# Vision-aligned thick-film screen printer

## Who needs it and why
- A company that makes hybrids and sensors on ceramic equips its own pilot lines and those of partner laboratories.
- Operators change jobs several times a day. They need a semi-automatic printer that finds each workpiece by camera and corrects its position.
- Volume: 20 machines a year.

## Work
- Workpieces 50 to 200 mm square, up to 2 kg with carrier, held flat without special jigs
- Alignment marks anywhere in the 200 × 200 mm area
- Hand-laying errors corrected: 4 mm each way and 2.5°
- Print within 25 µm of the marks
- Squeegee: up to 250 N and 300 mm/s
- Gap between screen and work set from the panel: 0 to 1.5 mm, in steps of 0.01 mm
- At most 20 s of machine time per print, besides loading

## Must fit
- Existing screens: frames 450 or 550 mm square, 25 mm high
- 230 V single phase, at most 1,000 W
- Air at 6 bar, G1/4 inlet
- Floor space 1,600 × 1,300 mm in every working position, not counting service access
- Clean-air canopy at 2,100 mm, also with covers open
- At most 420 kg, for the laboratory floors
- Loading height 900 to 1,100 mm

## Use and safety
- Clean indoor room, 18 to 25 °C; paste spills, wiped up with solvent
- Operators load by hand beside powered motion. Nothing they can reach may press with more than 140 N (ISO/TS 15066, hand).
- Electrical equipment to IEC 60204-1

## Maker
- A special-machine builder with machining, sheet-metal, welding and assembly shops. Its suppliers cover castings, forgings, mouldings, extrusions, printed parts, coatings, electronics and catalogue components.

---

## What the print asks of the machine

The worst load on the table is 250 N from the squeegee plus 20 N of workpiece, with the blade 120 mm off centre. I allow half the squeegee force as drag, 125 N. Registration of 25 µm rules the guides and drives; strength hardly matters.

## Getting camera, hand and screen to the same workpiece

| Choice | Taken | Alternative, and why it loses |
|---|---|---|
| Access | Table shuttles 577 mm from under the cameras to under the screen | Hinged head: the screen tilts and paste runs |
| Stations | Load and align at one place | Separate camera station: one more 300 mm table makes 1,445 mm into 1,745; limit 1,600 |
| Correction | Table moves in X, Y and turn | Moving the screen: the stage must carry frames up to 550 mm, clamps and paste |
| Gap setting | Four screws, one belt | Central jack: the shuttle's ball screw runs there |
| Work holding | Porous plate | Drilled plate: small work leaves holes open |

The deck is 1,300 × 1,000 mm, 900 mm high. The table top is at 1,003 mm.

## A flat base on a welded frame

Holes in the welded frame may lie 2.5 mm off, so nothing precise bolts to it directly. A 25 mm aluminium datum plate stands on five pads and is levelled by ten jack screws, 2 mm either way. Shuttle and columns share this plate. It weighs about 47 kg (17.5 L × 2.7). In steel it would weigh 137 kg and take the estimated 350 kg machine to 440 kg, over the limit.

Two 12 mm uprights carry the table through 18 mm slots in the deck. The strip between the slots lies on a bonded rib and three posts outside the shuttle's path.

## Shuttle

A 400 W servo turns a 20 × 20 ball screw; two size 20 rails guide the saddle. At 500 mm/s the screw makes 1,500 rpm. A lead of 10 would need 3,000 rpm, close to the safe whirling speed of about 3,400 rpm (15.1 × 17 / 870² × 10⁷, where 15.1 includes a safety factor of 0.8). The table runs in the open, so its torque is limited to 0.4 N m, and it moves only while the start button is held. The limit gives 126 N without losses (2π × 0.4 / 0.020); 0.5 N m would give 157 N, over the 140 N allowed. At 2.5 m/s² only 8 N would be left for friction, so the table accelerates at 2 m/s², which leaves 29 N and costs 0.05 s a run.

## Three corrections in 57 mm of height

The stage's motors sit beside its plates. Three 42 mm motors stacked with their 8 mm plates would take 150 mm and lift the table to 1,096 mm, the edge of the loading range.

Ball screws of lead 1 give 5 µm per step with 200-step motors. The table turns on a crossed-roller ring, pushed through a cam follower at 102 mm radius. The follower has 0.04 mm of play in its fork, which would move a corner of the work by 0.055 mm. A spring holds it on one flank.

The stage's worst size 9 block carries about 320 N ((250 × 120 + 125 × 67) / 152 + 270 / 4) plus table weight, against a catalogue static rating above 2 kN.

## Head, lift and print stroke

Four 40 mm columns slide in ball bushes. Each is bored 22 mm to take its Tr20 × 4 screw. These screws lock themselves, so the lift needs no brake. A step is 4 / (200 × 3) = 0.007 mm. Travel is 30 mm; raised, the screen ledges clear the table by 26 mm.

The head's side walls are structural. With 125 N on each side, a 15 × 118 mm wall bends 0.007 mm over the 732 mm between columns; the 82 × 30 mm strip of base plate alone would bend 0.08 mm. The 20 × 50 mm bridge bends 0.1 mm under 250 N. That is acceptable because air pressure sets the squeegee force, not position.

The stroke screw lies 256 mm to one side, clear of the blades. Drag then loads each guide block sideways with about 210 N (125 × 256 / (2 × 76)).

| Axis | Needs | Has |
|---|---|---|
| Shuttle | (28 kg + 14 kg for screw and rotor, estimates) × 2 m/s² = 84 N | 2π × 1.27 × 0.9 / 0.020 = 359 N; 113 N at the torque limit |
| Stroke | 125 N drag + (10 kg + 25 kg for screw and rotor, estimates) × 2.5 m/s² = 213 N | 2π × 1.27 × 0.9 / 0.010 = 718 N |
| Align Y | 125 N | 300 N rated |
| Lift | 82 kg (estimate) = 800 N | 2π × 3 × 3 × 0.3 / 0.004 = 4.2 kN at stall |
| Squeegee | 250 N | 491 mm² × 0.6 MPa = 295 N |

## Hood under the canopy

Opened to 90°, the hood handle would reach 2,140 mm. At 45° the highest point is about 1,870 mm. Two friction gas struts give 2 × 205 × 0.095 = 39 N m at the shut position, about the hood's own moment.

## Making twenty a year

| Pieces | Material | Process and what it asks |
|---|---|---|
| Frame | S235 tube | Sawn, drilled, welded, powder-coated; square cuts |
| Panels, doors, console box | DC01 sheet | Laser-cut, folded; slots in the side and rear panels absorb weld error |
| Deck, skirts | 304 sheet | Laser-cut, folded; resists solvent |
| Datum plate, stage, head | 6061-T6 | Milled; dowels set one rail of each driven pair |
| Bush housings | 303 | Turned from hollow bar |
| Columns | Hardened shaft | Bought ground; ends turned and tapped |
| Hood | Acrylic | Vacuum-formed on one male tool; drafted skirt |
| Squeegee | Polyurethane strip | Cut to length |

Moulds or castings would not repay their tools at this volume. Guides, screws, bearings, motors, cylinders, cameras, panel PC and controls are bought.

## Leads that move

Eight table lines drop through the rear slot into an energy chain. Eleven head lines go down a fifth tube beside the columns. The carriage's valve lead and two air tubes roll in a loop of 65 mm radius. Console leads run inside its post.

## Building and reaching it

Weld and coat the frame; fit the control gear; level the datum plate. Add shuttle, columns and lift, then lower the deck over them. Build stage and table, then head, hood, cameras and console. Then the panels go on, and the screen slides in last.

In its socket the console post has only its weight and a friction pad to hold it, and a pull could lift it out. So the M12 screw that ends its swing goes in after the post, through a closed window in the post's wall, and lets it rise 1 mm at most.

The shuttle is greased through a 130 × 90 mm hole in the datum plate. The blades come off by thumb screws, the vacuum table by eight screws.

## Check against the brief

| Target | Verdict |
|---|---|
| 50 to 200 mm work, 2 kg | Size and load met: 230 mm blade, 240 mm sweep. Vacuum grip on 50 mm work to be tested |
| Marks anywhere | Met: at the loading position the cameras reach only 87 mm right of centre, so the table stops 25 mm inward to align, where they reach 112 mm. The outermost mark, laid 4 mm and 2.5° off, lies at 108 mm (100 + 4 + 100 × sin 2.5°). Marks close together need two views |
| 4 mm, 2.5° | Met: 5 mm, 3° |
| 25 µm | Not shown: the follower's play can shift a corner 55 µm, and from 18 to 25 °C the aluminium head outgrows the steel shuttle screw by 44 µm ((23 − 11.5) × 0.552 × 7). The play must go and the run be corrected for temperature; then to be tested |
| 250 N, 300 mm/s | Met: 295 N; 300 mm/s takes 18 mm to reach at 2.5 m/s², and the sweep leaves at least 20 mm |
| Gap 1.5 mm, steps 0.01 mm | 1.5 mm and steps met: squeegee reaches 2 mm past the mesh; 0.007 mm steps. Zero gap to be tested: the lift's end stop leaves only the work's thickness to spare |
| 20 s | About 15 s on paper; to be tested |
| Both screens | Met: 27 mm of height, 1 mm of play each side; the larger needs ledges and stops moved |
| 1,000 W | Met: 24 V side 11 A = 264 W, each servo axis under 150 W in use |
| 6 bar, G1/4 | Met: G1/4 union; 250 N on 491 mm² takes 5.1 bar |
| Floor space | Met: 1,445 × 1,165 mm with the console swung |
| 2,100 mm | Met: about 1,870 mm |
| 420 kg | Estimate 350 kg; to be weighed |
| Loading height | Met: 1,003 mm |
| 140 N | Missed: the lowering head can press with over 4 kN, and only the held start button guards it. Its 800 N of weight rules out a torque limit: guards and a light curtain must keep hands out from under it while it moves. The shuttle's limit of 0.4 N m holds its steady push to 126 N. The stage, rated at 300 N, needs a current limit on its motors while it aligns within reach. The blow of the moving table on a trapped hand has to be worked out too, and may cost speed |
| IEC 60204-1 | To be tested |

Weak spots, of which I accept only the second:
- The turn spring gives only 1.4 N m ((50 − 37) × 1.8 × 0.06), and about 1.1 N m at one end of the turn. Full drag more than about 9 mm off the centre line can then push the follower across its play, so small work belongs in the middle for now. This stays open: the fork needs a follower without play, or a stronger spring.
- The backlight reaches only the middle 60 mm of the table.
- The acrylic hood must not be wiped with solvent. It needs another clear sheet, picked by wiping formed samples, held bent, with the solvents in use.

The model that follows still lacks the guards and light curtain, a hood that bears solvent, a cure for the follower's play, a correction of the run for temperature, a current limit on the stage's motors, and whatever the table's blow calls for. These needs are missed, and we can't release it for building without them.

design.py (build123d, millimetres) builds the pieces and their assembly, and ends with product, the parts list, where each made piece names the folder of its shop programs. Part 1 of 6:

FILE: design.py
"""Vision-aligned thick-film screen printer: shuttle table, print head on four columns, two cameras, console."""

import math
from collections import defaultdict, namedtuple
from copy import copy

from build123d import *


X, Y, Z = Vector(1, 0, 0), Vector(0, 1, 0), Vector(0, 0, 1)
BOTH = (-1, 1)
CUT = Mode.SUBTRACT
ORIGIN = Location()
LEAD_IN = 0.5

# Cabinet. The origin is on the floor under the deck's front left corner.
DECK_L, DECK_W, DECK_Z, DECK_T, DECK_EDGE = 1300, 1000, 900, 2, 30
TRACK_Y, SLOT_GAP, SLOT_W, SLOT_ENDS = 430, 240, 18, (222, 1200)
TUBE, TUBE_WALL, TUBE_R, TOP_TUBE, LEG_IN = 40, 3, 5, 25, 25  # welded frame
FRAME_Z, FOOT_PLATE_T, RIVET_NUT_D, CLINCH_D = 80, 16, 9, 4.2
RAIL_L, CROSS_L = DECK_L - 2 * LEG_IN - TUBE, DECK_W - 2 * LEG_IN - TUBE
FLOOR_Z, LINTEL_Z = FRAME_Z + TUBE, DECK_Z - DECK_T - TOP_TUBE
PANEL_T, PANEL_TOP, PANEL_SCREW_Z, PANEL_SCREW_IN = 1.5, 869, (140, 485, 830), 10
WELD_PLAY = 2.5  # how far a hole in the welded frame may lie off its place
PANEL_IN = LEG_IN - TUBE / 2 - PANEL_T
MULLION_X = 275
DOOR_W, DOOR_D, DOOR_GAP, DOOR_PIVOT, DOOR_SPACER = 474, 25, 4, 12, 5
DOOR_H = LINTEL_Z - FLOOR_Z - 2 * DOOR_SPACER
DOOR_X = (MULLION_X + TUBE / 2 + DOOR_GAP + DOOR_PIVOT, DECK_L - LEG_IN - TUBE / 2 - DOOR_GAP - DOOR_PIVOT)
DOOR_HANDLE_X = DOOR_W - 55
LOCK_AT, LOCK_GRIP, CAM_T = (DOOR_HANDLE_X, DOOR_H / 2 - 30), TUBE + PANEL_T + 0.3, 3
DOOR_OPEN = 2 * math.degrees(math.atan2(DOOR_PIVOT + DOOR_GAP, DOOR_PIVOT))
BEARER_Y, BEARER_HOLES = (250, 710), (370, 850, 1190)
DATUM_Z, DATUM_T, PAD_W, PAD_T = 815, 25, 25, 12
LEVEL_GAP, JACK_SPAN, DATUM_SUNK, DATUM_WASHER = 3, 44, 12, (21, 8.4, 4)  # two jack screws on each pad level the plate by 2 either way
DATUM_UNDER = DATUM_Z - DATUM_T
BEARER_Z = DATUM_UNDER - LEVEL_GAP - PAD_T - TUBE / 2
PADS = [*((x, y) for x in (150, 700) for y in BEARER_Y), (DECK_L - LEG_IN, TRACK_Y)]
LOOP_HOLE, MOTOR_HOLE, SENSOR_HOLE = (570, 780), (105, 320), (600, 296)  # cable ways in the datum plate
HAND_HOLE = ((975, 1105), (385, 475))  # the shuttle's nut and rails are greased through it from the doors
LOOM_Y, LOOM_Z, LOOM_X, LOOM_RING_X = (318, 762), 708, 890, ((200, 480, 770), (700, 850))  # two looms over the lift belt
RIB_X, RIB_W, RIB_T = (230, 1215), 60, 8  # under the strip between the deck's slots
DECK_POSTS = [(302, TRACK_Y - 22), (302, TRACK_Y + 22), (1185, TRACK_Y)]
SWITCH_X, ISOLATOR_Z, RESET_Z, BUTTON_HOLE = 143, 660, 742, 22.3  # IEC 60947-5-1 mounting hole
CONTROL_AT, CONTROL_PLATE, JOG_X, SELECTOR_X, START_AT = (896, 114), (160, 80, 3), -10, 44, (1110, 718)
CORD_CLIP_Y, CORD_RISE = 380, 5
FAN_AT, GLAND_AT, AIR_AT = (1050, 600), (200, 190), (1150, 190)  # on the rear panel

# Control gear, by its place (x, z) on the mounting plate
GEAR_X, GEAR_T, GEAR_TOP, STRAP_W, STRAP_T = (330, 1230), 4, 630, 30, 6
GEAR_WINDOWS, GEAR_WINDOW, WINDOW_Z = (605, 1015), (390, 56), 382
GEAR_Y = BEARER_Y[0] - TUBE / 2 - STRAP_T - GEAR_T
DRIVE_Z, SERVO_DRIVE_X, STEP_DRIVE_X, FILTER_X, DIMMER_X = 510, (450, 530), (579, 621, 663, 705), 370, 890
DIN_Z, DIN_X, DIN_L, END_CLAMP_W, AIR_Z = 270, 670, 640, 5, 250
DIN_GEAR_X = {"Breaker": 390, "Contactor": 435.5, "Power supply": 505.5, "Safety relay": 587, "PLC": 701, "Stepper relay": 803.5, "Terminal row": 905}
AIR_UNIT_AT, VALVES_AT, REGULATOR_AT, EJECTOR_AT = (1150, AIR_Z), (1030, AIR_Z), (1150, DRIVE_Z), (1030, DRIVE_Z)
CASES = {"Servo drive": (55, 160, 150), "Stepper drive": (34, 118, 76), "Mains filter": (52, 100, 45), "Air unit": (90, 150, 60),
         "Valve island": (80, 90, 50), "Force regulator": (50, 90, 50), "Ejector": (30, 90, 40), "Breaker": (36, 85, 70),
         "Contactor": (45, 80, 85), "Power supply": (85, 125, 128), "Safety relay": (68, 100, 115), "PLC": (150, 90, 83),
         "Stepper relay": (45, 100, 115), "Terminal row": (120, 52, 45)}
END_CLAMP_X = sorted({x + s * (CASES[name][0] + END_CLAMP_W) / 2 for name, x in DIN_GEAR_X.items() for s in BOTH})
LUG, LUG_T, EARTH_Z, SIDE_EARTH_AT, TOOTHED_T, STUD_FLANGE = 9, 3, 330, (120, 250), 0.6, 0.8
DIMMER, DIMMER_HOLES, DIMMER_PLUGS, DIMMER_PLUG_Y, BOARD_T = (90, 60), (80, 50), (-27, -9, 9, 27), -23, 1.6

# Linear guides HG20, EG15 and MGN9: the rail, then the block
Guide = namedtuple("Guide", "rail_w rail_h pitch screw seat high wide long steel holes depth under")
GUIDES = {20: Guide(20, 17.5, 60, 5, 9, 30, 44, 78, 50, (36, 32), 6, 4.6),
          15: Guide(15, 12.5, 60, 4, 7, 24, 34, 57, 40, (26, 26), 6, 4.5),
          9: Guide(9, 6.5, 20, 3, 3, 10, 20, 40, 30, (16, 15), 3, 2)}
HG20_HOLE = 6  # the catalogue's hole for an M5 rail screw
BLOCK_CAP_T, GREASE_PLUG_D, GREASE_PLUG_Z = 4.5, 5, 18
MGN9_TIP = GUIDES[9].high - GUIDES[9].depth + 0.5  # where a screw ends in an MGN9 block

# Ball screw drives, along X from the face of the bracket
BallScrew = namedtuple("BallScrew", "d lead length nut_d flange_d flats square block_t block_screws")
SHUTTLE_SCREW, STROKE_SCREW = BallScrew(20, 20, 870, 36, 58, 44, 33, 30, 56), BallScrew(16, 10, 490, 28, 48, 40, 27, 20, 46)
AXIS_H, NUT_BLOCK_H = 35, 25
BRACKET_L, BRACKET_W, BRACKET_TOP, SERVO_PILOT, SERVO_SQUARE = 87, 84, 32, 50, 70 / math.sqrt(2)  # 60 servo flange: pilot 50, bolt circle 70
JOURNAL, BEARING_D, BEARING_W, STUB = 12, 28, 8, 10  # bearings 7001 and 6001
CAP_D, CAP_T, CAP_SQUARE = 50, 6, 28
CAP_SPIGOT, CAP_PILOT = 2.5, 2  # the spigot is longer than its pilot is deep, so it always nips the outer rings
COUPLING_X, COUPLING_SCREW_X, SERVO_PLUGS = (-69, -34), (-63, -40), (-70, -105)
END_BLOCK_T, BUFFER_H, BUFFER_L = 16, 37, 10
END_SHOULDER, END_FLOAT = 3, 1  # the far bearing sits on the screw's shoulder, and its outer ring floats clear of the bore's floor

# Inductive sensors look out of their top, SENSOR_EYE from their screw, at a flag of mild steel
SENSOR_H, SENSOR_EYE, SENSOR_GAP = 7.4, 15, 1
FLAG_T, FLAG_W, FLAG_REACH, FLAG_Z = 2, 30, 15, 42

# Shuttle and table, from the middle of the table at deck height
TABLE_X, PRINT_X, OVERRUN = 1000, 423, 20
SHUTTLE_RAIL_X, SHUTTLE_RAIL_L, SHUTTLE_GAUGE, SHUTTLE_BASE = 721, 814, 160, 120
SADDLE_L, SADDLE_Z, FOOT_W, UPRIGHT_L, UPRIGHT_T = 200, (-25, -13), 45, 180, 12
BASE_Z, CROSS_Z, TURN_Z = (3, 13), (23, 31), (41, 49)  # the three stage plates
STAGE, STAGE_GAUGE, STAGE_BASE, STAGE_RAIL_L = 144, 116, 76, 135
ACTUATOR_R, ACTUATOR_Z, MOUNT_T, HOLDER_T, ALIGN_NUT_D = 102, 36, 16, 18, 14
ALIGN, ALIGN_TURN, FORK_GUIDE_X, MOUNT_HOLES = 5, 3, -32, (37, 80)
STOP_PIN_D, STOP_PINS, ALIGN_STOP, TURN_PLAY = 8, ((0, -38), (15, 58), (60, 0)), ALIGN + 1, 3.5  # end X and Y at 6 and the turn at 3.3 degrees
RING_D, RING_BORE, RING_Z = 95, 35, (47.5, 62.5)  # crossed-roller ring RU66
FOLLOWER_D, FOLLOWER_H, FOLLOWER_STUD_D, FOLLOWER_STUD_L, FOLLOWER_GRIP = 12, 9, 4, 11, 6  # cam follower CF4, the last 6 of its stud threaded
LOOP_Y, LOOP_CLAMP_X, LOOP_CLAMP_W, LOOP_Z, GUIDE_T = SLOT_GAP / 2 + 50, -196, 40, 13, 5  # the table's energy chain
CHAIN_D, CHAIN_DROP, TRAY_X, TRAY_H = 25, 41, (95, 150, 545, 840), 14
TABLE_W, PLATE_Z, CHAMBER_Z = 298, (60, 78), (78, 93)
SPRING_SPAN, SPRING_Y, SPRING_RISE = 50, 60, (PLATE_Z[0] - TURN_Z[1]) / 2
NEST_W, NEST_CLIP, NEST_Z, CHAMBER_BEVEL = 252, 28, (88, 103), 2
CHANNELS, CHANNEL_PITCH, LIGHT_POCKET, LIGHT_Z, LIGHT_BOARD, LIGHT_HOLES = 6, 40, 68, 73, 62, 52
CHANNEL_REACH = (CHANNELS - 1) * CHANNEL_PITCH / 2
VACUUM_PORT, LIGHT_PORT, PANE_D, PANE_T, PANE_Z = (-80, 20), 9, 66, 4, 80
SKIRT_T, SKIRT_Z, APRON_END, TONGUE_W, COVER_X, COVER_TOP = 1.5, 36, 125, 202, (-192, -152), 92

# Columns and lift, from the column's axis at the underside of the datum plate
COLUMN_D, COLUMN_SPAN, COLUMN_Y, COLLAR_D, COLLAR_H, COLLAR_SQUARE = 40, 624, (114, 846), 58, 46, 56
COLUMNS = [(PRINT_X + s * COLUMN_SPAN / 2, y) for s, y in ((-1, COLUMN_Y[0]), (1, COLUMN_Y[0]), (1, COLUMN_Y[1]), (-1, COLUMN_Y[1]))]
FLANGE_D, SPIGOT_D, BUSH_D, BUSH_L, BUSH_Z = 96, 60, 52, 60, (9, 91)  # ball bushes KH4060
COLUMN_FOOT, LIFT_NUT_L, POT_FLOOR, POT_END, LIFT, LIFT_LEAD = -8, 30, -82, -102, 30, 4
LIFT_NUT_D, LIFT_SPARE = 48, 2  # the nuts end the lift: on a ledge in the pots, and LIFT_SPARE above home under the bush housings
BELT_Z, BELT_W, BELT_T, BELT_PITCH, BIG_TEETH, SMALL_TEETH = -135, 15, 1.2, 5, 60, 20
LIFT_MOTOR_AT, ROLLER_X, ROLLER_D, MOTOR_PLATE_Z = (890, 470), -80, 40, (-164, -156)
HANGERS = [(x, y) for x in (-60, 50) for y in (-60, 60)]
DUCT_AT, DUCT_D, DUCT_WALL = (650, 895), 40, 2
DUCT_FOOT, DUCT_COLLAR, SENSOR_POST = 856, (63, 18), (40, 12, 68)  # the collar is the flag of both lift sensors
COLUMN_SPIGOT, HANGER_D, PILLAR_D, STOP_ROD_D = 30, 20, 14, 16

# Head, from the middle of the print area at the underside of its plate
HEAD_Z, HEAD_T, HEAD_LEDGE = 1068, 30, 4
WALL_X, WALL_FRONT, WALL_REAR, WALL_TOP, SIDE_T, END_T, CORNER_R = 363, -336, 492, 148, 15, 10, 8
NOTCH_Z, NOTCH_BOTTOM, NOTCH_TOP, HANDLE_Z, HANDLE_PITCH = 77, 358, 504, 118, 96
WINDOW = (570, 440)
LID_W, LID_T, OPENING_W, OPENING_Y, HOOD_SWITCH_H = 680, 2, 440, (-218, 272), 13
PILLARS = [(s * x, y) for x, y in ((270, -295), (185, 435)) for s in BOTH]
SCREEN, SCREEN_MAX, SCREEN_BAR, SCREEN_WALL, MESH_Z, MESH_T = 450, 550, (30, 25), 2, -35, 0.2
CLAMP_SPAN, CLAMP_LIFT, SCREEN_RAIL_SCREWS = (420, 300), 5, (476, 472)
CLAMP_STROKE, CLAMP_PISTON_Z = 10, (11, 17)  # a clamp meets the screen's frame at half its stroke
SCREEN_RAIL_Y, SCREEN_PLAY, FLARE, LEDGE_T, LIP_T, RAMP = (-275, 290), 1, (5, 20), 4, 8, (3, 15)
STROKE, PRINT_STROKE, CARRIAGE_Y = 320, 240, 90
STROKE_RAIL_X, STROKE_RAIL_L, STROKE_BASE, STROKE_DRIVE_AT, SHOE_L, SHOE_W = 322, 460, 76, (-256, 260), 140, 38
STOP_ROD_X, CHEEK, STEM_RAIL_L, STEM_BLOCK_Z = 333, (10, 12), 82, 103
TUBE_LOOP_X, TUBE_LEVELS, TUBE_CLAMP_H, TUBE_REACH, TUBE_SPACER = (140, 270), (12, 20, 28), 34, 22, 20  # the carriage's cable loop
TUBE_FIXED_Y, TUBE_SPARE, TUBE_LEG = -20, 25, 100  # its clamp on the head; straight length left there at the stroke's rear end; what the carriage leads straight
TUBE_LOOP_R = (TUBE_LOOP_X[1] - TUBE_LOOP_X[0]) / 2
TUBE_BEND_Y = TUBE_FIXED_Y - TUBE_SPARE - (STROKE / 2 - CARRIAGE_Y) / 2  # the bend rolls half as far as the carriage runs
BRIDGE_T, BRIDGE_Z, TOWER_W, TOWER_TOP = 20, (90, 140), 96, 270
RAM_STROKE, BLADE_LIFT = 40, 32  # guided cylinders of 25 bore, and the travel that their micrometers are set to
RAM = (93, 42, 38 + RAM_STROKE)
RAM_Z = TOWER_TOP - RAM[2] - 15
SNAP_OFF, OVERTRAVEL, FLOOD_GAP = 1.5, 2, 0.2  # the mesh over the table, the lowered squeegee under the mesh's plane, the flood blade over it
CAP_Z, EAR_Z, STEM_Y, STEM_T, STEM_FOOT = (RAM_Z - 12, RAM_Z), (182, 194), 30, 12, 23
SWING_Z, SWING_STOP, SWING_PLAY = 33, 20, 0.75
BLADE_L, DIAMOND, DIAMOND_SEAT, BLADE_Y, FLOOD_T = 230, 9.5, 9.3, -20, 2
JAW_TOP, FLOOD_TOP, FLOOD_KNOB_Z, FLOOD_KNOB_SPAN, FLOOD_BAR, KNOB_D = 25, 50, 37, 50, (70, 6, 20), 20
FLOOD_TIP = MESH_Z + MESH_T + BLADE_LIFT + FLOOD_GAP  # raised, the flood blade clears the screen's frame by 7 and the squeegee by 5
DIAMOND_Z = MESH_Z + MESH_T + BLADE_LIFT - OVERTRAVEL + DIAMOND / math.sqrt(2)
MICROMETER_AT, MICROMETER_D, GAUGE_AT, VALVE_COVER_Y = (62, 6), 10, (36, 42), (33, 100)

# Hood, from the top of the head's walls
RIM_H, HOOD_H, HOOD_T, HOOD_SKIRT, HOOD_KNEE = 36, 205, 3, 40, 52
RIM_GAP, HOOD_PLAY, HOOD_SEAT, HOOD_HOLE, HOOD_SLEEVE_D = 3, 1, 6, 10, 7  # the rim stands on buffers; the acrylic floats round it in grommets
HOOD_DRAFT = 1.2  # lets the skirt leave its forming tool while still warm
HOOD_LEAN, ROOF_FALL = (62, 152, 22), 1.1  # how far sides, front and rear lean in; degrees that the roof falls to the rear
HOOD_SCREW_X, HOOD_SCREW_Y, HOOD_SCREW_Z = (-278, 0, 278), (-240, 75, 390), 16
HINGE_X, HINGE_Y, HINGE_Z, HOOD_OPEN = 330, WALL_REAR + 16, 40, 45  # the high axis leaves the struts a lever of 95 when shut
HINGE_R, HINGE_BASE_T, HINGE_LEAF_T, HINGE_BUSH_D, HINGE_NOTCH_D = 10, 12, 20, 10, 48
STRUT_TOP, STRUT_FOOT, BRACKET_T, BRACKET_FOOT = (136, 102), (338, 12), 12, ((-51, 19), (8, 33))
STRUT_L = math.dist(STRUT_TOP, STRUT_FOOT)
STRUT_IN = 2 * BRACKET_T
STRUT_X = WALL_X - SIDE_T - STRUT_IN

# Camera arms, from the head's right wall at the top of the arm
ARM_Z, ARM_Y, CAMERA_X, HANDS = 1270, (329, 500), (892, 1010), (1, -1)
CROSS_RAIL_Y, CROSS_RAIL_L, CROSS_RAIL_Z, CLAMP_RAIL_Z = 435, 530, (-73, -153), -113
ARM_ROOT, ARM_TIP, ARM_T, ARM_DEEP, ARM_BEVEL = 54, 370, 20, (105, 26), 3
ARM_HOLES = [(48, 94, -60), (40, 157, -50), (30, 212, -41), (22, 257, -34)]
ARM_SADDLE_W, ARM_SADDLE_Z = 40, (-171, 12)
ARM_RAIL_X, ARM_RAIL_L, ARM_RAIL_Z, ARM_RAIL_HOLES = 213, 308, -11, (-98, -38, 22, 82, 142)
SLOT_RAIL, SLOT_MOUTH, SLOT_ROOM, SLOT_Z, LEVER_SUNK = (20, 10), 7, 12, (2.4, 8.2), 1  # 20 x 10 profile with a T-slot
CARRIER_W, CARRIER_TOP, CARRIER_REACH, PAD_L, LENS_AT, CABLE_POST_AT = 38, 24, 82, 32, (-22, 64), (-10, 38)
CARRIER_NOSE, CARRIER_BEVEL, PAD_TOP, CAMERA_TOP, PLUG_TOP, PLUG_SCREW_AT = -13, 8, 14, 27, 48, (3.5, 0)
SPOT_AT, SPOT_TILT, UNLOCK, CABLE_POST = (54, 64, -11), 18, 90, (8, 5, 46)
LEAD_REACH, LEAD_PITCH = ((56, 44), (-40, 0)), 5  # where the leads of each carrier come down, and how far apart they lie

# Console, from the axis of its post at deck height
POST_AT, POST_D, POST_WALL, POST_Z, SWIVEL = (832, 857), 60, 5, (-70, 255), (-10, 30)
CONSOLE_X, CONSOLE_Y, CONSOLE_Z, CONSOLE_T, CONSOLE_R, BACK_T = (52, 540), (-111, -4), (150, 648), 1.5, 4, 3
CONSOLE_MID = sum(CONSOLE_X) / 2
BEZEL_W, BEZEL_Z, BEZEL_T, DISPLAY, DISPLAY_Z, FASCIA_Z = 465, (284, 633), 6, (348, 270), 457, (163, 283)
SEAM_PITCH, SEAM_DEPTH, SEAM_END = 136, 0.6, 10
PC_BODY, FASCIA_T = (428, 320, 58), 3
BARREL_L, CONTACT_BLOCK, JOG_BLOCK_W, ISOLATOR_BODY = 16, (30, 40, 30), 40, (48, 48, 38)  # behind the panels
CAMERA_PORT, CAMERA_PORT_D = (110, 370), 20
STOP_AT, BEACON_AT, GRIP_Y, GRIP_Z = (482, 224), (517, -80), -80, (303, 423)
CONSOLE_ARM_Z, CONSOLE_ARM_T, CONSOLE_PORT, BRAKE_PAD = (220, 280), 30, (112, 268), (6.5, 4)

# Screws: pitch, clearance hole, counterbore, hexagon key; heads across and high
PITCH = {3: 0.5, 4: 0.7, 5: 0.8, 6: 1, 8: 1.25, 10: 1.5, 12: 1.75, 16: 2}
CLEARANCE = {3: 3.4, 4: 4.5, 5: 5.5, 6: 6.6, 8: 9, 10: 11}
COUNTERBORE = {3: 6.5, 4: 8, 5: 10, 6: 11, 8: 15, 10: 18}
KEY = {3: 2.5, 4: 3, 5: 4, 6: 5, 8: 6, 10: 8, 12: 10}
HEADS = {"Cap": {3: (5.5, 3), 4: (7, 4), 5: (8.5, 5), 6: (10, 6), 8: (13, 8), 10: (16, 10)},
         "Button": {3: (5.7, 1.65), 4: (7.6, 2.2), 5: (9.5, 2.75), 6: (10.5, 3.3)},
         "Countersunk": {3: (6.72, 1.86), 4: (8.96, 2.48), 5: (11.2, 3.1)}}
STANDARD = {"Cap": "ISO4762", "Button": "ISO7380", "Countersunk": "ISO10642", "Set": "ISO4026"}
SHOULDER_D, SHOULDER_L = 8, 12.2  # ISO 7379 shoulder screw 8 x 12
DOWEL_D, SMALL_DOWEL_D, DOWEL_TIGHT = 8, 5, 0.012  # ISO 2338 m6 in reamed holes
DOWEL_FLOAT = 1  # room each way along the slot that takes the second dowel of a pair
HOLDER_BACK = 0.1 - STEM_Y


# ---------------------------------------------------------------- features

def span(size):
    """A pair of limits; a single number is a size about zero."""
    return size if isinstance(size, tuple) else (-size / 2, size / 2)


def corners(a, b=None):
    return [(i * a / 2, j * (b or a) / 2) for i in BOTH for j in BOTH]


def ring(d, count, start=0):
    return [(d / 2 * math.cos(a), d / 2 * math.sin(a)) for a in (math.radians(start + 360 * k / count) for k in range(count))]


def row(count, pitch):
    return [(k - (count - 1) / 2) * pitch for k in range(count)]


def across(along, level):
    """The sketch plane square to an axis: (y, z) for X, (x, z) for Y, (x, y) for Z."""
    return Plane.YZ.offset(level) if along == X else Plane.XZ.offset(-level) if along == Y else Plane.XY.offset(level)


def facing(at, up, along=None):
    return Plane(at, x_dir=along, z_dir=up).location


def outline(plane, points):
    """A polygon; a third number in a point is that corner's radius."""
    with BuildSketch(plane) as sketch:
        with BuildLine():
            Polyline(*[p[:2] for p in points], close=True)
        make_face()
        for u, v, r in (p for p in points if len(p) == 3 and p[2]):
            fillet(sketch.vertices().sort_by_distance((u, v, 0))[0], r)
    return sketch.sketch


def prism(along, limits, points, mode=Mode.ADD):
    start, end = span(limits)
    extrude(outline(across(along, start), points), end - start, dir=along, mode=mode)


def block(xs, ys, zs, r=0, along=Z, mode=Mode.ADD):
    """A box; r rounds the edges that run along one axis."""
    limits, us, vs = (xs, ys, zs) if along == X else (ys, xs, zs) if along == Y else (zs, xs, ys)
    (u0, u1), (v0, v1) = span(us), span(vs)
    prism(along, limits, [(u0, v0, r), (u1, v0, r), (u1, v1, r), (u0, v1, r)], mode)


def rod(d, along, limits, *centres, mode=Mode.ADD):
    start, end = span(limits)
    with BuildSketch(across(along, start)) as sketch:
        with Locations(*(centres or [(0, 0)])):
            Circle(d / 2)
    extrude(sketch.sketch, end - start, dir=along, mode=mode)


def bore(d, along, limits, *centres, lead=0):
    """Holes from the first limit to the second, with a lead-in at the first."""
    rod(d, along, limits, *centres, mode=CUT)
    start, end = span(limits)
    if lead:
        mouths = [across(along, start).from_local_coords(c) for c in centres or [(0, 0)]]
        with Locations(*[facing(m, along * (end - start)) for m in mouths]):
            Cone(d / 2 + lead, d / 2, lead, align=(Align.CENTER, Align.CENTER, Align.MIN), mode=CUT)


def slot(w, along, limits, a, b):
    start, end = span(limits)
    with BuildSketch(across(along, start)) as sketch:
        SlotCenterPoint(((a[0] + b[0]) / 2, (a[1] + b[1]) / 2), b, w)
    extrude(sketch.sketch, end - start, dir=along, mode=CUT)


def hexagon(flats, along, limits, mode=Mode.ADD):
    prism(along, limits, ring(flats / math.cos(math.pi / 6), 6), mode)


def turned(*points):
    """A body of revolution about Z from (diameter, z) or (diameter, z, corner radius)."""
    revolve(outline(Plane.XZ, [(p[0] / 2, *p[1:]) for p in points]), Axis.Z)


def flange(middle, length, out, up, high, t, r=None, ears=0):
    """A square bend and its leg. middle lies on the outer corner line; ears lengthen the leg to close a box's corners."""
    r = r or t
    plane, back = Plane(middle, x_dir=out, z_dir=out.cross(up)), r + 2 * t
    extrude(outline(plane, [(-back, 0), (0, 0, r + t), (0, high), (-t, high), (-t, t, r), (-back, t)]), length / 2, both=True)
    if ears:
        extrude(outline(plane, [(0, back), (0, high), (-t, high), (-t, back)]), length / 2 + ears, both=True)


def pan(middle, u, v, up, size, high, t, r=None):
    """A sheet of size along u and v with four folded edges; middle lies on its outer face."""
    back, middle = (r or t) + 2 * t, Vector(middle)
    a, b = size[0] - 2 * back, size[1] - 2 * back
    extrude(outline(Plane(middle, x_dir=u, z_dir=up), [(-a / 2, -b / 2), (a / 2, -b / 2), (a / 2, b / 2), (-a / 2, b / 2)]), t, dir=up)
    for s in BOTH:
        flange(middle + u * (s * size[0] / 2), b, u * s, up, high, t, r, back - t - 0.2)
        flange(middle + v * (s * size[1] / 2), a, v * s, up, high, t, r, back - t - 0.2)


FITTED, CARRIED = defaultdict(list), defaultdict(list)  # every screw's place by its name, and the screws of each body


class Screws:
    """A pattern of screws: the seats of their heads and the way these face, repeated in each of frames."""

    def __init__(self, kind, d, length, way, seats, frames=(ORIGIN,), body="cabinet"):
        self.kind, self.d, self.length, self.way, self.frames = kind, d, length, way, frames
        self.seats = [facing(seat, way) for seat in seats]
        name, self.sets = f"{kind} screw M{d}x{length}", []
        for k, frame in enumerate(frames):
            first = len(FITTED[name]) + 1
            FITTED[name] += [frame * seat for seat in self.seats]
            self.sets.append([f"{name}-{first + n}" for n in range(len(seats))])
            CARRIED[body if isinstance(body, str) else body[k]] += self.sets[k]

    def on(self, place, *which):
        """The pattern as it lies on a piece that stands at place: all its sets, or those named."""
        seen = copy(self)
        seen.seats = [place.inverse() * self.frames[k] * seat for k in which or range(len(self.frames)) for seat in self.seats]
        return seen

    def drill(self, d, top, bottom):
        with Locations(*[seat * Pos(0, 0, (top + bottom) / 2) for seat in self.seats]):
            Cylinder(d / 2, top - bottom, mode=CUT)

    def clearance(self, sunk=0):
        """Holes for the shanks, with countersinks, or counterbores that are sunk deep."""
        self.drill(CLEARANCE[self.d], 1, -self.length)
        if sunk:
            self.drill(COUNTERBORE[self.d], sunk, 0)
        if self.kind == "Countersunk":
            wide, high = HEADS[self.kind][self.d]
            with Locations(*self.seats):
                Cone(self.d / 2, wide / 2, high, align=(Align.CENTER, Align.CENTER, Align.MAX), mode=CUT)

    def tapped(self, past=None):
        """Tapped holes that reach past the screws' tips."""
        self.drill(self.d, 3 if self.kind == "Set" else 0, -self.length - (past or 3.5 * PITCH[self.d]))

    def behind(self, grip):
        """The places of the screws' nuts, grip under their heads."""
        return [frame * seat * Pos(0, 0, -grip) for frame in self.frames for seat in self.seats]

    def steps(self, *which, clear=10):
        return [put(self.sets[k], heading(self.frames[k], self.way), self.length + clear) for k in which or range(len(self.sets))]


PINNED, PRESSED = defaultdict(list), []  # every dowel's place by its name, and its join


class Dowels(Screws):
    """A pattern of dowel pins by their tops, repeated in each of frames and pressed into that frame's host."""

    def __init__(self, d, length, tops, frames, hosts, bodies):
        self.d, self.length, self.way, self.frames = d, length, Z, frames
        self.seats, self.sets, name = [Pos(top) for top in tops], [], f"Dowel {d}x{length}"
        for frame, host, body in zip(frames, hosts, bodies):
            first = len(PINNED[name]) + 1
            PINNED[name] += [frame * seat * Pos(0, 0, -length) for seat in self.seats]
            self.sets.append([f"{name}-{first + n}" for n in range(len(tops))])
            CARRIED[body] += self.sets[-1]
            PRESSED.extend([pin, host, "press"] for pin in self.sets[-1])

    def reamed(self):
        self.drill(self.d, 2, -self.length - 2)

    def hole_and_slot(self):
        """A reamed hole places the piece on the first pin; a slot that points at it squares the piece on the second."""
        near, far = (seat.position for seat in self.seats)
        zs, along = (near.Z + 2, near.Z - self.length), (far - near).normalized() * DOWEL_FLOAT
        bore(self.d, Z, zs, (near.X, near.Y))
        slot(self.d, Z, zs, *[(end.X, end.Y) for end in (far - along, far + along)])


def spot(frame, *point):
    return (frame * Pos(*point)).position


def heading(frame, way):
    return spot(frame, *way) - frame.position


def put(names, way, travel=120):
    return {"put": [names] if isinstance(names, str) else names, "from": [round(v, 6) for v in way], "travel": travel}


# ---------------------------------------------------------------- where the units stand

LEGS = [Pos(x, y, FRAME_Z) * Rot(0, 0, 90 * k) for k, (x, y) in enumerate(
    [(LEG_IN, LEG_IN), (DECK_L - LEG_IN, LEG_IN), (DECK_L - LEG_IN, DECK_W - LEG_IN), (LEG_IN, DECK_W - LEG_IN)])]
MULLION = facing((MULLION_X, LEG_IN, (FLOOR_Z + LINTEL_Z) / 2), -Y, Z)
SIDES = [Pos(PANEL_IN, DECK_W / 2, 0), Pos(DECK_L - PANEL_IN, DECK_W / 2, 0) * Rot(0, 0, 180)]
DOORS = [Pos(x, PANEL_IN + DOOR_PIVOT, (FLOOR_Z + LINTEL_Z) / 2) * Rot(0, 180 * k, 0) for k, x in enumerate(DOOR_X)]
DOOR_PINS = [facing((x, PANEL_IN + DOOR_PIVOT, z), way) for x in DOOR_X for z, way in ((FLOOR_Z, Z), (LINTEL_Z, -Z))]
LOCKS = [door * facing((LOCK_AT[0], -DOOR_PIVOT, s * LOCK_AT[1]), -Y, Z * s) for door in DOORS for s in BOTH]
CATCH = Pos(sum(DOOR_X) / 2, PANEL_IN + DOOR_D, FLOOR_Z)
PLUG = facing((GLAND_AT[0] + 200, DECK_W + 60, 18.5), X, Y)
CORD_CLIP = Pos(GLAND_AT[0], CORD_CLIP_Y, FLOOR_Z + PANEL_T)
CONTROLS = Pos(*CONTROL_AT, DECK_Z)
PAD_TOPS = [Pos(x, y, DATUM_UNDER - LEVEL_GAP) * Rot(0, 0, 90 * (y == TRACK_Y)) for x, y in PADS]
LOOM_RINGS = [facing((x, y, DATUM_UNDER), -Z, X) for y, xs in zip(LOOM_Y, LOOM_RING_X) for x in xs]


def on_gear_plate(x, z):
    return facing((x, GEAR_Y, z), -Y, X)


def on_rear_panel(x, z):
    return facing((x, DECK_W - PANEL_IN, z), Y, X)


GEAR = {"Servo drive": [on_gear_plate(x, DRIVE_Z) for x in SERVO_DRIVE_X], "Stepper drive": [on_gear_plate(x, DRIVE_Z) for x in STEP_DRIVE_X],
        "Mains filter": [on_gear_plate(FILTER_X, DRIVE_Z)], "Air unit": [on_gear_plate(*AIR_UNIT_AT)], "Valve island": [on_gear_plate(*VALVES_AT)],
        "Force regulator": [on_gear_plate(*REGULATOR_AT)], "Ejector": [on_gear_plate(*EJECTOR_AT)]}
DIMMER_PLACE = on_gear_plate(DIMMER_X, DRIVE_Z) * Pos(0, 0, 10 - GEAR_T)
STRAPS = [Pos(x, GEAR_Y + GEAR_T + STRAP_T / 2, 0) for x in BEARER_HOLES]

TABLE = Pos(TABLE_X, TRACK_Y, DECK_Z)
SHUTTLE_RAILS = [Pos(SHUTTLE_RAIL_X, TRACK_Y + y, DATUM_Z) for y in span(SHUTTLE_GAUGE)]
FEET = [Pos(TABLE_X, TRACK_Y + y, DATUM_Z) for y in span(SHUTTLE_GAUGE)]
UPRIGHTS = [TABLE * Pos(0, y, 0) for y in span(SLOT_GAP)]
STAGE_RAILS = [TABLE * Rot(0, 0, turn) * Pos(0, y, z) for turn, z in ((0, BASE_Z[1]), (90, CROSS_Z[1])) for y in span(STAGE_GAUGE)]
FORK_RAIL = TABLE * facing((FORK_GUIDE_X, STAGE / 2, sum(TURN_Z) / 2), Y, X)
MOTOR_FACE = STAGE / 2 + MOUNT_T
ACTUATORS = [TABLE * Rot(0, 0, turn) * Pos(-MOTOR_FACE, -ACTUATOR_R, ACTUATOR_Z) for turn in (0, -90, 180)]
SPRING_POSTS = [TABLE * facing((s * SPRING_SPAN / 2, SPRING_Y, z), Z * -s, X) for s, z in zip(BOTH, (TURN_Z[1], PLATE_Z[0]))]
LOOP_CLAMPS = [TABLE * facing((LOOP_CLAMP_X, LOOP_Y, SADDLE_Z[1] - CHAIN_DROP), -Z, X), Pos(LOOP_HOLE[0] - 40, LOOP_HOLE[1], DATUM_Z + PANEL_T)]
SKIRTS = [TABLE, TABLE * Rot(0, 0, 180)]
COVER_BLOCKS = [TABLE * Pos(0, y, 0) for y in span(180)]

LIFTS = [Pos(x, y, DATUM_UNDER) for x, y in COLUMNS]
LIFT_MOTOR = Pos(*LIFT_MOTOR_AT, DATUM_UNDER)

HEAD = Pos(PRINT_X, TRACK_Y, HEAD_Z)
CARRIAGE = HEAD * Pos(0, CARRIAGE_Y, 0)
HOOD = HEAD * Pos(0, 0, WALL_TOP)
DRIVES = [Pos(280, TRACK_Y, DATUM_Z + AXIS_H), HEAD * Pos(*STROKE_DRIVE_AT, HEAD_T + AXIS_H) * Rot(0, 0, -90)]
FAR_ENDS = [drive * Pos(screw.length, 0, 0) for drive, screw in zip(DRIVES, (SHUTTLE_SCREW, STROKE_SCREW))]
NUTS = [Pos(TABLE_X, TRACK_Y, DATUM_Z + AXIS_H), DRIVES[1] * Pos(STROKE_DRIVE_AT[1] - CARRIAGE_Y, 0, 0)]
CAPS = [*(drive * Rot(0, 90, 0) for drive in DRIVES), *(lift * Pos(0, 0, POT_END) * Rot(180, 0, 0) for lift in LIFTS)]
LOCK_NUTS = [*(cap * Pos(0, 0, -2 * BEARING_W) * Rot(180, 0, 0) for cap in CAPS[:2]), *CAPS[2:]]
STROKE_RAILS = [HEAD * Pos(s * STROKE_RAIL_X, 0, HEAD_T) * Rot(0, 0, 90) for s in BOTH]
SHOES = [rail * Pos(CARRIAGE_Y, 0, 0) for rail in STROKE_RAILS]
SHUTTLE_CLEAR, STROKE_CLEAR = SADDLE_L / 2 + BUFFER_L + 2, STROKE / 2 + SHOE_L / 2 + BUFFER_L + 2
BUFFER_BLOCKS = [*(Pos(x, TRACK_Y + y, DATUM_Z) * Rot(0, 0, turn) for y in span(SHUTTLE_GAUGE)
                   for x, turn in ((PRINT_X - SHUTTLE_CLEAR, 0), (TABLE_X + OVERRUN + SHUTTLE_CLEAR, 180))),
                 *(HEAD * Pos(s * STROKE_RAIL_X, STROKE_CLEAR, HEAD_T) * Rot(0, 0, -90) for s in BOTH)]
STOP_RODS = [HEAD * facing((s * STOP_ROD_X, -STROKE_CLEAR, HEAD_T + BUFFER_H), Y) for s in BOTH]
SCREEN_RAILS = [HEAD, HEAD * Rot(0, 0, 180)]
CLAMPS = [HEAD * Pos(x, y, 0) for x, y in corners(*CLAMP_SPAN)]
RAMS = [CARRIAGE * Rot(0, 0, 180), CARRIAGE]
STEM_BLOCK = RAMS[0] * facing((0, STEM_Y, STEM_BLOCK_Z), -Y, Z)
STEM_RAIL = STEM_BLOCK * Pos(RAM_STROKE / 2, 0, 0)
SWING_PIVOT = CARRIAGE * facing((0, HOLDER_BACK, SWING_Z), -Y, X)
FLOOD_KNOBS = [(x, FLOOD_KNOB_Z) for x in span(FLOOD_KNOB_SPAN)]
TUBE_CLAMPS = [CARRIAGE * facing((TUBE_LOOP_X[0] + TUBE_REACH, 0, BRIDGE_Z[0]), -Z, X), HEAD * Pos(TUBE_LOOP_X[1] + TUBE_REACH, TUBE_FIXED_Y, HEAD_T + TUBE_SPACER)]
SIDE_MID = WALL_X - SIDE_T / 2
SIDE_RIMS = [HOOD * Pos(s * SIDE_MID, 0, 0) for s in BOTH]
HINGES = [HOOD * Pos(s * HINGE_X, HINGE_Y, HINGE_Z) for s in BOTH]
HINGE_BASES = [hinge * Pos(-s * (HINGE_LEAF_T + SHOULDER_L) / 2, 0, 0) for s, hinge in zip(BOTH, HINGES)]
STRUT_WAY = (Vector(0, *STRUT_TOP) - Vector(0, *STRUT_FOOT)).normalized()
STRUTS = [HOOD * facing((s * (STRUT_X - SHOULDER_L / 2), *STRUT_FOOT), STRUT_WAY, X) for s in BOTH]
STRUT_BRACKETS, STRUT_SPACERS = [[HOOD * Pos(s * (STRUT_X + n * BRACKET_T), STRUT_TOP[0], 0) for s in BOTH] for n in (0.5, 1.5)]
STRUT_LUGS = [HOOD * Pos(s * (WALL_X - SIDE_T), STRUT_FOOT[0], 0) * Rot(0, 0, 90 + 90 * s) for s in BOTH]
HINGE_AT = Vector(0, HINGE_Y, HINGE_Z)
STRUT_STROKE = ((Vector(0, *STRUT_TOP) - HINGE_AT).rotate(Axis.X, -HOOD_OPEN) + HINGE_AT - Vector(0, *STRUT_FOOT)).length - STRUT_L
HOOD_KEY = HOOD * facing((308, WALL_FRONT + END_T, 10), Y, X)
HOOD_SWITCH = Pos(HOOD_KEY.position.X, HOOD_KEY.position.Y + 29, HOOD.position.Z) * Rot(0, 0, -90)
SWITCH_LEAD = spot(HOOD_SWITCH, -22, 0, 0)
FLAGS = [FEET[0] * Rot(0, 0, 180) * Pos(0, FOOT_W / 2, 0), SHOES[0] * Rot(0, 0, 180) * Pos(0, SHOE_W / 2, 0)]
FLAG_TRIP, FLAG_LANES = FLAG_W / 2 + 1, [spot(flag, 0, FLAG_REACH - 5.5, 0) for flag in FLAGS]  # a flag's edge meets the eye 1 past the range
LIFT_POST = Pos(DUCT_AT[0] - SENSOR_EYE, DUCT_AT[1] - DUCT_COLLAR[0] / 2 - SENSOR_GAP - SENSOR_H - SENSOR_POST[1] / 2, DATUM_Z)
LIFT_EYES = [facing((DUCT_AT[0], LIFT_POST.position.Y + SENSOR_POST[1] / 2, DUCT_FOOT + z), Y, X) for z in (DUCT_COLLAR[1], 0.5 - LIFT)]
STAGE_EYES = [TABLE * Pos(70, 0, BASE_Z[1]) * Rot(0, 0, 180), TABLE * Pos(5, -67, CROSS_Z[1]), TABLE * Pos(5, -62, TURN_Z[1])]
STAGE_FLAGS = [eye * Pos(0, 0, over[0] - under[1]) * Rot(0, 0, turn)  # each covers its eye for one half of the travel
               for eye, under, over, turn in zip(STAGE_EYES, (BASE_Z, CROSS_Z, TURN_Z), (CROSS_Z, TURN_Z, PLATE_Z), (0, 90, 0))]
SENSORS = [eye * Pos(-SENSOR_EYE, 0, 0) for eye in (
    *(Pos(x + s * FLAG_TRIP, FLAG_LANES[0].Y, DATUM_Z) * Rot(0, 0, 90 - 90 * s) for s, x in zip(BOTH, (PRINT_X, TABLE_X + OVERRUN))), LIFT_EYES[0],
    *(Pos(FLAG_LANES[1].X, TRACK_Y + s * (STROKE / 2 + FLAG_TRIP), HEAD_Z + HEAD_T) * Rot(0, 0, -90) for s in BOTH), *STAGE_EYES, LIFT_EYES[1])]
EARTH_STUDS = [facing((SWITCH_X - 50, PANEL_IN + PANEL_T, EARTH_Z), Y, -X), facing((MULLION_X, LEG_IN + TUBE / 2, EARTH_Z), Y, -X),
               *(facing(spot(door, 20, PANEL_T - DOOR_PIVOT, 0), Y, -X) for door in DOORS), facing((GLAND_AT[0] + 50, DECK_W - PANEL_IN - PANEL_T, GLAND_AT[1] + 10), -Y, X),
               *(side * facing((PANEL_T, *SIDE_EARTH_AT), X, -Y) for side in SIDES)]
EARTH_POINTS = [*(stud * Pos(0, 0, STUD_FLANGE) for stud in EARTH_STUDS),
                facing((MOTOR_HOLE[0] + 55, MOTOR_HOLE[1] - 14, DATUM_Z), Z, Y), HEAD * facing((130, 465, HEAD_T), Z, -Y)]

WALL_FACE = PRINT_X + WALL_X
CROSS_RAILS = [facing((WALL_FACE, CROSS_RAIL_Y, ARM_Z + z), X, Y) for z in CROSS_RAIL_Z]
CROSS_CLAMP = facing((WALL_FACE, CROSS_RAIL_Y, ARM_Z + CLAMP_RAIL_Z), X, Y)
END_STOPS = [CROSS_CLAMP * Pos(x, 0, 0) for x in span(CROSS_RAIL_L + 10)]
ARMS = [Pos(WALL_FACE, y, ARM_Z) for y in ARM_Y]
ARM_RAILS = [arm * facing((ARM_RAIL_X, hand * ARM_T / 2, ARM_RAIL_Z), Y * hand, X) for arm, hand in zip(ARMS, HANDS)]
ARM_CLAMPS = [arm * Pos((ARM_ROOT + ARM_TIP) / 2, 0, 0) for arm in ARMS]
CARRIERS = [Pos(x, y, ARM_Z) for x, y in zip(CAMERA_X, ARM_Y)]
SADDLE_AT = [y - hand * ARM_T / 2 - CROSS_RAIL_Y for y, hand in zip(ARM_Y, HANDS)]
LEVERS = [*(CROSS_CLAMP * Pos(at, 0, ARM_ROOT - LEVER_SUNK) * Rot(0, 0, turn) for at, turn in zip(SADDLE_AT, (-110, -60))),
          *(at * Pos(0, 0, CARRIER_TOP - LEVER_SUNK) * Rot(0, 0, turn) for at, turn in zip(CARRIERS, (-62, 25)))]
CAMERAS = [carrier * Pos(LENS_AT[0], hand * LENS_AT[1], 0) for carrier, hand in zip(CARRIERS, HANDS)]
SPOTS = [carrier * Pos(SPOT_AT[0], hand * SPOT_AT[1], SPOT_AT[2]) for carrier, hand in zip(CARRIERS, HANDS)]
CABLE_POSTS = [carrier * Pos(CABLE_POST_AT[0], hand * CABLE_POST_AT[1], CARRIER_TOP) * Rot(0, 0, 90 * hand) for carrier, hand in zip(CARRIERS, HANDS)]
BLOCKS_15 = [*(shoe * Pos(x, 0, 0) for shoe in SHOES for x in span(STROKE_BASE)),
             *(rail * Pos(at, 0, 0) for rail in CROSS_RAILS for at in SADDLE_AT),
             *(rail * Pos(x - WALL_FACE - ARM_RAIL_X, 0, 0) for rail, x in zip(ARM_RAILS, CAMERA_X))]
BLOCK_ENDS = [place * Rot(0, 0, turn) for place in BLOCKS_15 for turn in (0, 180)]

CONSOLE = Pos(*POST_AT, DECK_Z)
USB_PORT = CONSOLE * Pos(CONSOLE_MID, CONSOLE_Y[0] + 18, CONSOLE_Z[0])
BUTTONS = {"Isolator": (facing((SWITCH_X, PANEL_IN, ISOLATOR_Z), -Y, X), PANEL_T),  # place on the outer face, thickness behind it
           "Reset button": (facing((SWITCH_X, PANEL_IN, RESET_Z), -Y, X), PANEL_T),
           "Start button": (Pos(*START_AT, DECK_Z) * Rot(0, 0, 90), DECK_T),
           "Jog lever": (CONTROLS * Pos(JOG_X, 0, CONTROL_PLATE[2]), DECK_T + CONTROL_PLATE[2]),
           "Selector": (CONTROLS * Pos(SELECTOR_X, 0, CONTROL_PLATE[2]), DECK_T + CONTROL_PLATE[2]),
           "Stop button": (CONSOLE * facing((STOP_AT[0], CONSOLE_Y[0] - 4, STOP_AT[1]), -Y, X), CONSOLE_T + 4),
           "Beacon": (CONSOLE * Pos(*BEACON_AT, CONSOLE_Z[1]), CONSOLE_T)}
SWITCHED = ("Reset button", "Start button", "Selector", "Stop button")
CONTACTS = {"Isolator": "Isolator body-1", "Jog lever": "Jog contact block-1", **{name: f"Contact block-{n}" for n, name in enumerate(SWITCHED, 1)}}


# ---------------------------------------------------------------- screw patterns
# Set screws, and all screws in what a motor moves, go in with medium thread locker; the blades' thumb screws go in dry.

def level(points, z):
    return [(x, y, z) for x, y in points]


def rail_holes(size, length):
    return row(int((length - 12) // GUIDES[size].pitch) + 1, GUIDES[size].pitch)


def rail_screws(size, holes, length, frames, body):
    return Screws("Cap", GUIDES[size].screw, length, Z, [(x, 0, GUIDES[size].seat) for x in holes], frames, body)


def block_holes(size, centres):
    return [(x + a, y + b) for x, y in centres for a, b in corners(*GUIDES[size].holes)]


PANEL_EDGE = LEG_IN + PANEL_SCREW_IN
SWITCH_PANEL_SCREWS = Screws("Button", 6, 12, -Y, [(x, PANEL_IN, z) for x in (PANEL_EDGE, MULLION_X - PANEL_SCREW_IN) for z in PANEL_SCREW_Z])
STRIP_SCREWS = Screws("Button", 6, 12, -Y, [(DECK_L - PANEL_EDGE, PANEL_IN, z) for z in PANEL_SCREW_Z])
SIDE_PANEL_SCREWS = Screws("Button", 6, 12, -X, [(0, y, z) for y in span(DECK_W - 2 * PANEL_EDGE) for z in PANEL_SCREW_Z], SIDES)
REAR_PANEL_SCREWS = Screws("Button", 6, 12, Y, [(x, DECK_W - PANEL_IN, z) for x in (PANEL_EDGE, DECK_L - PANEL_EDGE) for z in PANEL_SCREW_Z])
FAN_SCREWS = Screws("Button", 4, 10, Z, level(corners(105), 0), [on_rear_panel(*FAN_AT)])
FLOOR_SCREWS = Screws("Button", 6, 12, Z, [(x, BEARER_Y[1], FLOOR_Z + PANEL_T) for x in BEARER_HOLES])
GEAR_FOOT_SCREWS = Screws("Button", 6, 16, Z, [(x, BEARER_Y[0], FLOOR_Z + PANEL_T + GEAR_T) for x in BEARER_HOLES])
GEAR_TOP_SCREWS = Screws("Button", 6, 10, -Y, [(0, -STRAP_T / 2 - GEAR_T, GEAR_TOP - 15)], STRAPS)
STRAP_SCREWS = Screws("Button", 6, 16, -Y, [(0, -STRAP_T / 2, BEARER_Z)], STRAPS)
GEAR_SCREWS = {name: Screws("Button", 4, 8, Z, [(0, y, LUG_T) for y in span(CASES[name][1] + 2 * LUG)], places) for name, places in GEAR.items()}
DIN_SCREWS = Screws("Button", 4, 6, Z, [(x, 0, 1) for x in row(3, DIN_L / 2 - 10)], [on_gear_plate(DIN_X, DIN_Z)])
DIMMER_SCREWS = Screws("Button", 3, 6, Z, level(corners(*DIMMER_HOLES), BOARD_T), [DIMMER_PLACE])
EARTH_SCREWS = Screws("Cap", 5, 10, Z, [(0, 0, 1 + TOOTHED_T)], EARTH_POINTS[-2:], ("cabinet", "head"))

DOOR_BODIES, LOCK_BODIES = ("left door", "right door"), [f"door lock {n}" for n in (1, 2, 3, 4)]
CAM_SCREWS = Screws("Button", 5, 12, -Z, [(0, 0, -LOCK_GRIP - CAM_T)], LOCKS, LOCK_BODIES)
CORD_CLIP_SCREWS = Screws("Button", 3, 6, Z, [(10, 0, 1.5)], [CORD_CLIP])
CATCH_SCREWS = Screws("Cap", 3, 25, Z, [(x, 7, 20) for x in span(44)], [CATCH])
DOOR_HANDLE_SCREWS = Screws("Button", 6, 12, Y, [(DOOR_HANDLE_X, PANEL_T - DOOR_PIVOT, z) for z in span(HANDLE_PITCH)], DOORS, DOOR_BODIES)
DATUM_SCREWS = Screws("Cap", 8, 30, Z, level(PADS, DATUM_Z - DATUM_SUNK + DATUM_WASHER[2]))
JACK_SCREWS = Screws("Set", 10, 20, Z, [(x, 0, 20) for x in span(JACK_SPAN)], PAD_TOPS)
DECK_POST_SCREWS = Screws("Cap", 6, 35, -Z, level(DECK_POSTS, DATUM_UNDER))
LIFT_POST_SCREWS = Screws("Cap", 6, 35, -Z, [(x, 0, -DATUM_T) for x in span(24)], [LIFT_POST])
LOOM_RING_SCREWS = Screws("Button", 4, 10, Z, [(14, 0, 3)], LOOM_RINGS)
TRAY_SCREWS = Screws("Button", 4, 8, Z, level([(TRAY_X[0] + 8, 650), (TRAY_X[0] + 8, 730), (TRAY_X[2], 645), (TRAY_X[3] - 10, 645)], DATUM_Z + PANEL_T))
DECK_SCREWS = Screws("Button", 6, 12, Z, level(corners(COLLAR_SQUARE), DECK_Z - DATUM_UNDER), LIFTS)
CONTROL_SCREWS = Screws("Countersunk", 3, 8, Z, level(corners(CONTROL_PLATE[0] - 14, CONTROL_PLATE[1] - 14), CONTROL_PLATE[2]), [CONTROLS])

FIXED, MOVED, SPUN = ("cabinet", "head"), ("shuttle", "carriage"), ("shuttle screw", "stroke screw")
BRACKET_SCREWS = Screws("Cap", 6, 50, Z, [(x, y, 5) for x in (-50, -12) for y in span(68)], DRIVES, FIXED)
SERVO_SCREWS = Screws("Cap", 5, 16, -X, [(-BRACKET_L - 7, y, z) for y, z in corners(SERVO_SQUARE)], DRIVES, FIXED)
CAP_SCREWS = Screws("Cap", 4, 16, Z, level(corners(CAP_SQUARE), CAP_SPIGOT + CAP_T), CAPS, FIXED + ("cabinet",) * 4)
END_BLOCK_SCREWS = Screws("Cap", 6, 50, Z, [(END_BLOCK_T / 2, y, 5) for y in span(46)], FAR_ENDS, FIXED)
MOTOR_HUB_SCREWS = Screws("Set", 5, 8, Z, [(COUPLING_SCREW_X[0], 0, 14)], DRIVES, SPUN)
SCREW_HUB_SCREWS = Screws("Set", 5, 10, Z, [(COUPLING_SCREW_X[1], 0, 14)], DRIVES, SPUN)
NUT_SCREWS = [Screws("Cap", 5, 20, X, [(s.block_t / 2 + 10, y, z) for y, z in corners(s.square)], [at], body)
              for s, at, body in zip((SHUTTLE_SCREW, STROKE_SCREW), NUTS, MOVED)]
NUT_BLOCK_SCREWS = [Screws("Cap", 6, length, Z, [(0, y, NUT_BLOCK_H + length - 11) for y in span(s.block_screws)], [at], body)
                    for s, at, body, length in zip((SHUTTLE_SCREW, STROKE_SCREW), NUTS, MOVED, (16, 50))]
BUFFER_SCREWS = Screws("Cap", 5, 50, Z, [(-8, y, 41) for y in span(20)], BUFFER_BLOCKS, ("cabinet",) * 4 + ("head",) * 2)
SENSOR_SCREWS = Screws("Cap", 3, 8, Z, [(0, 0, 3)], SENSORS, ("cabinet",) * 3 + ("head",) * 2 + ("shuttle", "x stage", "y stage", "cabinet"))
FLAG_SCREWS = Screws("Button", 4, 8, Y, [(x, FLAG_T, FLAG_Z) for x in span(16)], FLAGS, MOVED)

SHUTTLE_RAIL_SCREWS = rail_screws(20, rail_holes(20, SHUTTLE_RAIL_L), 20, SHUTTLE_RAILS, "cabinet")
FOOT_SCREWS = Screws("Cap", 5, 40, Z, level(block_holes(20, [(x, 0) for x in span(SHUTTLE_BASE)]), 65), FEET, "shuttle")
UPRIGHT_SCREWS = Screws("Cap", 4, 20, Z, [(x, 0, -2) for x in row(3, 78)], UPRIGHTS, "shuttle")
STAGE_SCREWS = Screws("Cap", 5, 12, Z, [(x, 0, 7) for x in span(100)], UPRIGHTS, "shuttle")
STAGE_RAIL_SCREWS = rail_screws(9, [x for x in rail_holes(9, STAGE_RAIL_L) if abs(x) > STAGE_BASE / 2], 8, STAGE_RAILS, ("shuttle",) * 2 + ("x stage",) * 2)
STAGE_BLOCK_SCREWS = Screws("Cap", 3, 6, Z, level(block_holes(9, [(x, 0) for x in span(STAGE_BASE)]), MGN9_TIP + 6), STAGE_RAILS, ("x stage",) * 2 + ("y stage",) * 2)
STEPPER_ON, BALL_NUT_ON = ("x stage", "x stage", "y stage"), ("shuttle", "y stage", "fork")
STEPPER_SCREWS = Screws("Cap", 3, 20, X, [(MOUNT_T, y, z) for y, z in corners(31)], ACTUATORS, STEPPER_ON)  # NEMA 17 face
MOUNT_SCREWS = Screws("Cap", 4, 25, -X, [(0, y, -9) for y in MOUNT_HOLES], ACTUATORS[:2], "x stage")
TURN_MOUNT_SCREWS = Screws("Cap", 4, 25, -X, [(0, y, 9) for y in MOUNT_HOLES], ACTUATORS[2:], "y stage")
BALL_NUT_SCREWS = Screws("Cap", 3, 10, -X, [(MOTOR_FACE - HOLDER_T / 2 - 4, 0, z) for z in span(21)], ACTUATORS, BALL_NUT_ON)
X_HOLDER_SCREWS = Screws("Cap", 4, 40, Z, [(0, y - ACTUATOR_R, 45) for y in span(26)], [TABLE], "shuttle")
Y_HOLDER_SCREWS = Screws("Button", 6, 12, Z, [(-62, y, 53.5) for y in span(36)], [TABLE], "y stage")
STAGE_FLAG_SCREWS = Screws("Button", 3, 6, -Z, [(6, -13, -FLAG_T)], STAGE_FLAGS, ("x stage", "y stage", "table"))
GUIDE_SCREWS = Screws("Countersunk", 4, 12, Z, [(8 - SADDLE_L / 2, y, SADDLE_Z[1] + GUIDE_T) for y in (50, 105)], [TABLE], "shuttle")
LOOP_CLAMP_SCREWS = [Screws("Cap", 4, length, Z, [(0, y, 19) for y in span(29)], [at], body) for length, at, body in zip((65, 30), LOOP_CLAMPS, ("shuttle", "cabinet"))]
FORK_RAIL_SCREWS = rail_screws(9, span(40), 8, [FORK_RAIL], "y stage")
FORK_SCREWS = Screws("Cap", 3, 8, Z, level(corners(*GUIDES[9].holes), MGN9_TIP + 8), [FORK_RAIL], "fork")
OUTER_RING_SCREWS = Screws("Cap", 4, 16, Z, level(ring(83, 8, 22.5), RING_Z[0] + 10), [TABLE], "y stage")  # crossed-roller ring RU66
INNER_RING_SCREWS = Screws("Cap", 4, 12, Z, level(ring(45, 8, 22.5), LIGHT_Z - 5), [TABLE], "table")
CHAMBER_SCREWS = Screws("Cap", 4, 20, Z, level([*corners(212, 266), *corners(266, 120)], CHAMBER_Z[1] - 4), [TABLE], "table")
LIGHT_SCREWS = Screws("Button", 3, 6, Z, level(corners(LIGHT_HOLES), LIGHT_Z + BOARD_T), [TABLE], "table")
SKIRT_SCREWS = Screws("Button", 3, 8, -Z, [(x, 9 - TABLE_W / 2, PLATE_Z[0] - SKIRT_T) for x in row(3, 65)], SKIRTS, "table")
END_BAR_SCREWS = Screws("Cap", 4, 20, Z, [(TABLE_W / 2 - SKIRT_T - 4, y, PLATE_Z[1] - 7) for y in span(160)], [TABLE], "table")
END_SKIRT_SCREWS = Screws("Button", 3, 6, X, [(TABLE_W / 2, y, 31) for y in row(4, 40)], [TABLE], "table")
COVER_BLOCK_SCREWS = Screws("Cap", 4, 40, -X, [(-TABLE_W / 2 - 30, y, sum(PLATE_Z) / 2) for y in span(14)], COVER_BLOCKS, "table")
TABLE_COVER_SCREWS = Screws("Button", 3, 8, Z, [(-169, 0, COVER_TOP)], COVER_BLOCKS, "table")

LIFT_SCREW_BODIES = [f"lift screw {n}" for n in (1, 2, 3, 4)]
POT_SCREWS = Screws("Cap", 6, 45, -Z, level(corners(COLLAR_SQUARE), -10), LIFTS)
LIFT_NUT_SCREWS = Screws("Cap", 4, 40, -Z, level(ring(31, 3), COLUMN_FOOT - LIFT_NUT_L), LIFTS, "head")
PULLEY_SCREWS = Screws("Set", 5, 10, X, [(14, 0, BELT_Z + 15)], LIFTS, LIFT_SCREW_BODIES)
PINION_SCREWS = Screws("Set", 4, 8, X, [(11.5, 0, BELT_Z - 15)], [LIFT_MOTOR], "lift motor")
HANGER_TOP_SCREWS = Screws("Cap", 6, 30, Z, level(HANGERS, 18), [LIFT_MOTOR])
HANGER_FOOT_SCREWS = Screws("Cap", 6, 20, -Z, level(HANGERS, MOTOR_PLATE_Z[0]), [LIFT_MOTOR])
LIFT_MOTOR_SCREWS = Screws("Cap", 4, 12, -Z, level(corners(47.14), MOTOR_PLATE_Z[0] - 5), [LIFT_MOTOR])  # NEMA 23 face
COLUMN_SCREWS = Screws("Cap", 10, 30, Z, [(0, 0, HEAD_Z - DATUM_UNDER + 19)], LIFTS, "head")

WALL_SCREWS = Screws("Cap", 6, 35, -Z, [(s * SIDE_MID, y, 7) for s in BOTH for y in (-270, -30, 210, 450)], [HEAD], "head")
FRONT_WALL_SCREWS, REAR_WALL_SCREWS = [Screws("Button", 4, 16, way, [(s * (SIDE_MID - 2), y, z) for s in BOTH for z in (47, 132)], [HEAD], "head")
                                       for y, way in ((WALL_FRONT, -Y), (WALL_REAR, Y))]
STOP_ROD_SCREWS = Screws("Countersunk", 5, 20, -Z, [(0, 0, WALL_FRONT + STROKE_CLEAR)], STOP_RODS, "head")
DUCT_SCREWS = Screws("Set", 6, 10, Y, [(DUCT_AT[0], DUCT_AT[1] + DUCT_D / 2 + 10, HEAD_Z + HEAD_T / 2)], body="head")
DUCT_COLLAR_SCREWS = Screws("Set", 10, 12, Y, [(0, DUCT_D / 2 + 12, DUCT_COLLAR[1] / 2)], [Pos(*DUCT_AT, DUCT_FOOT)], "head")
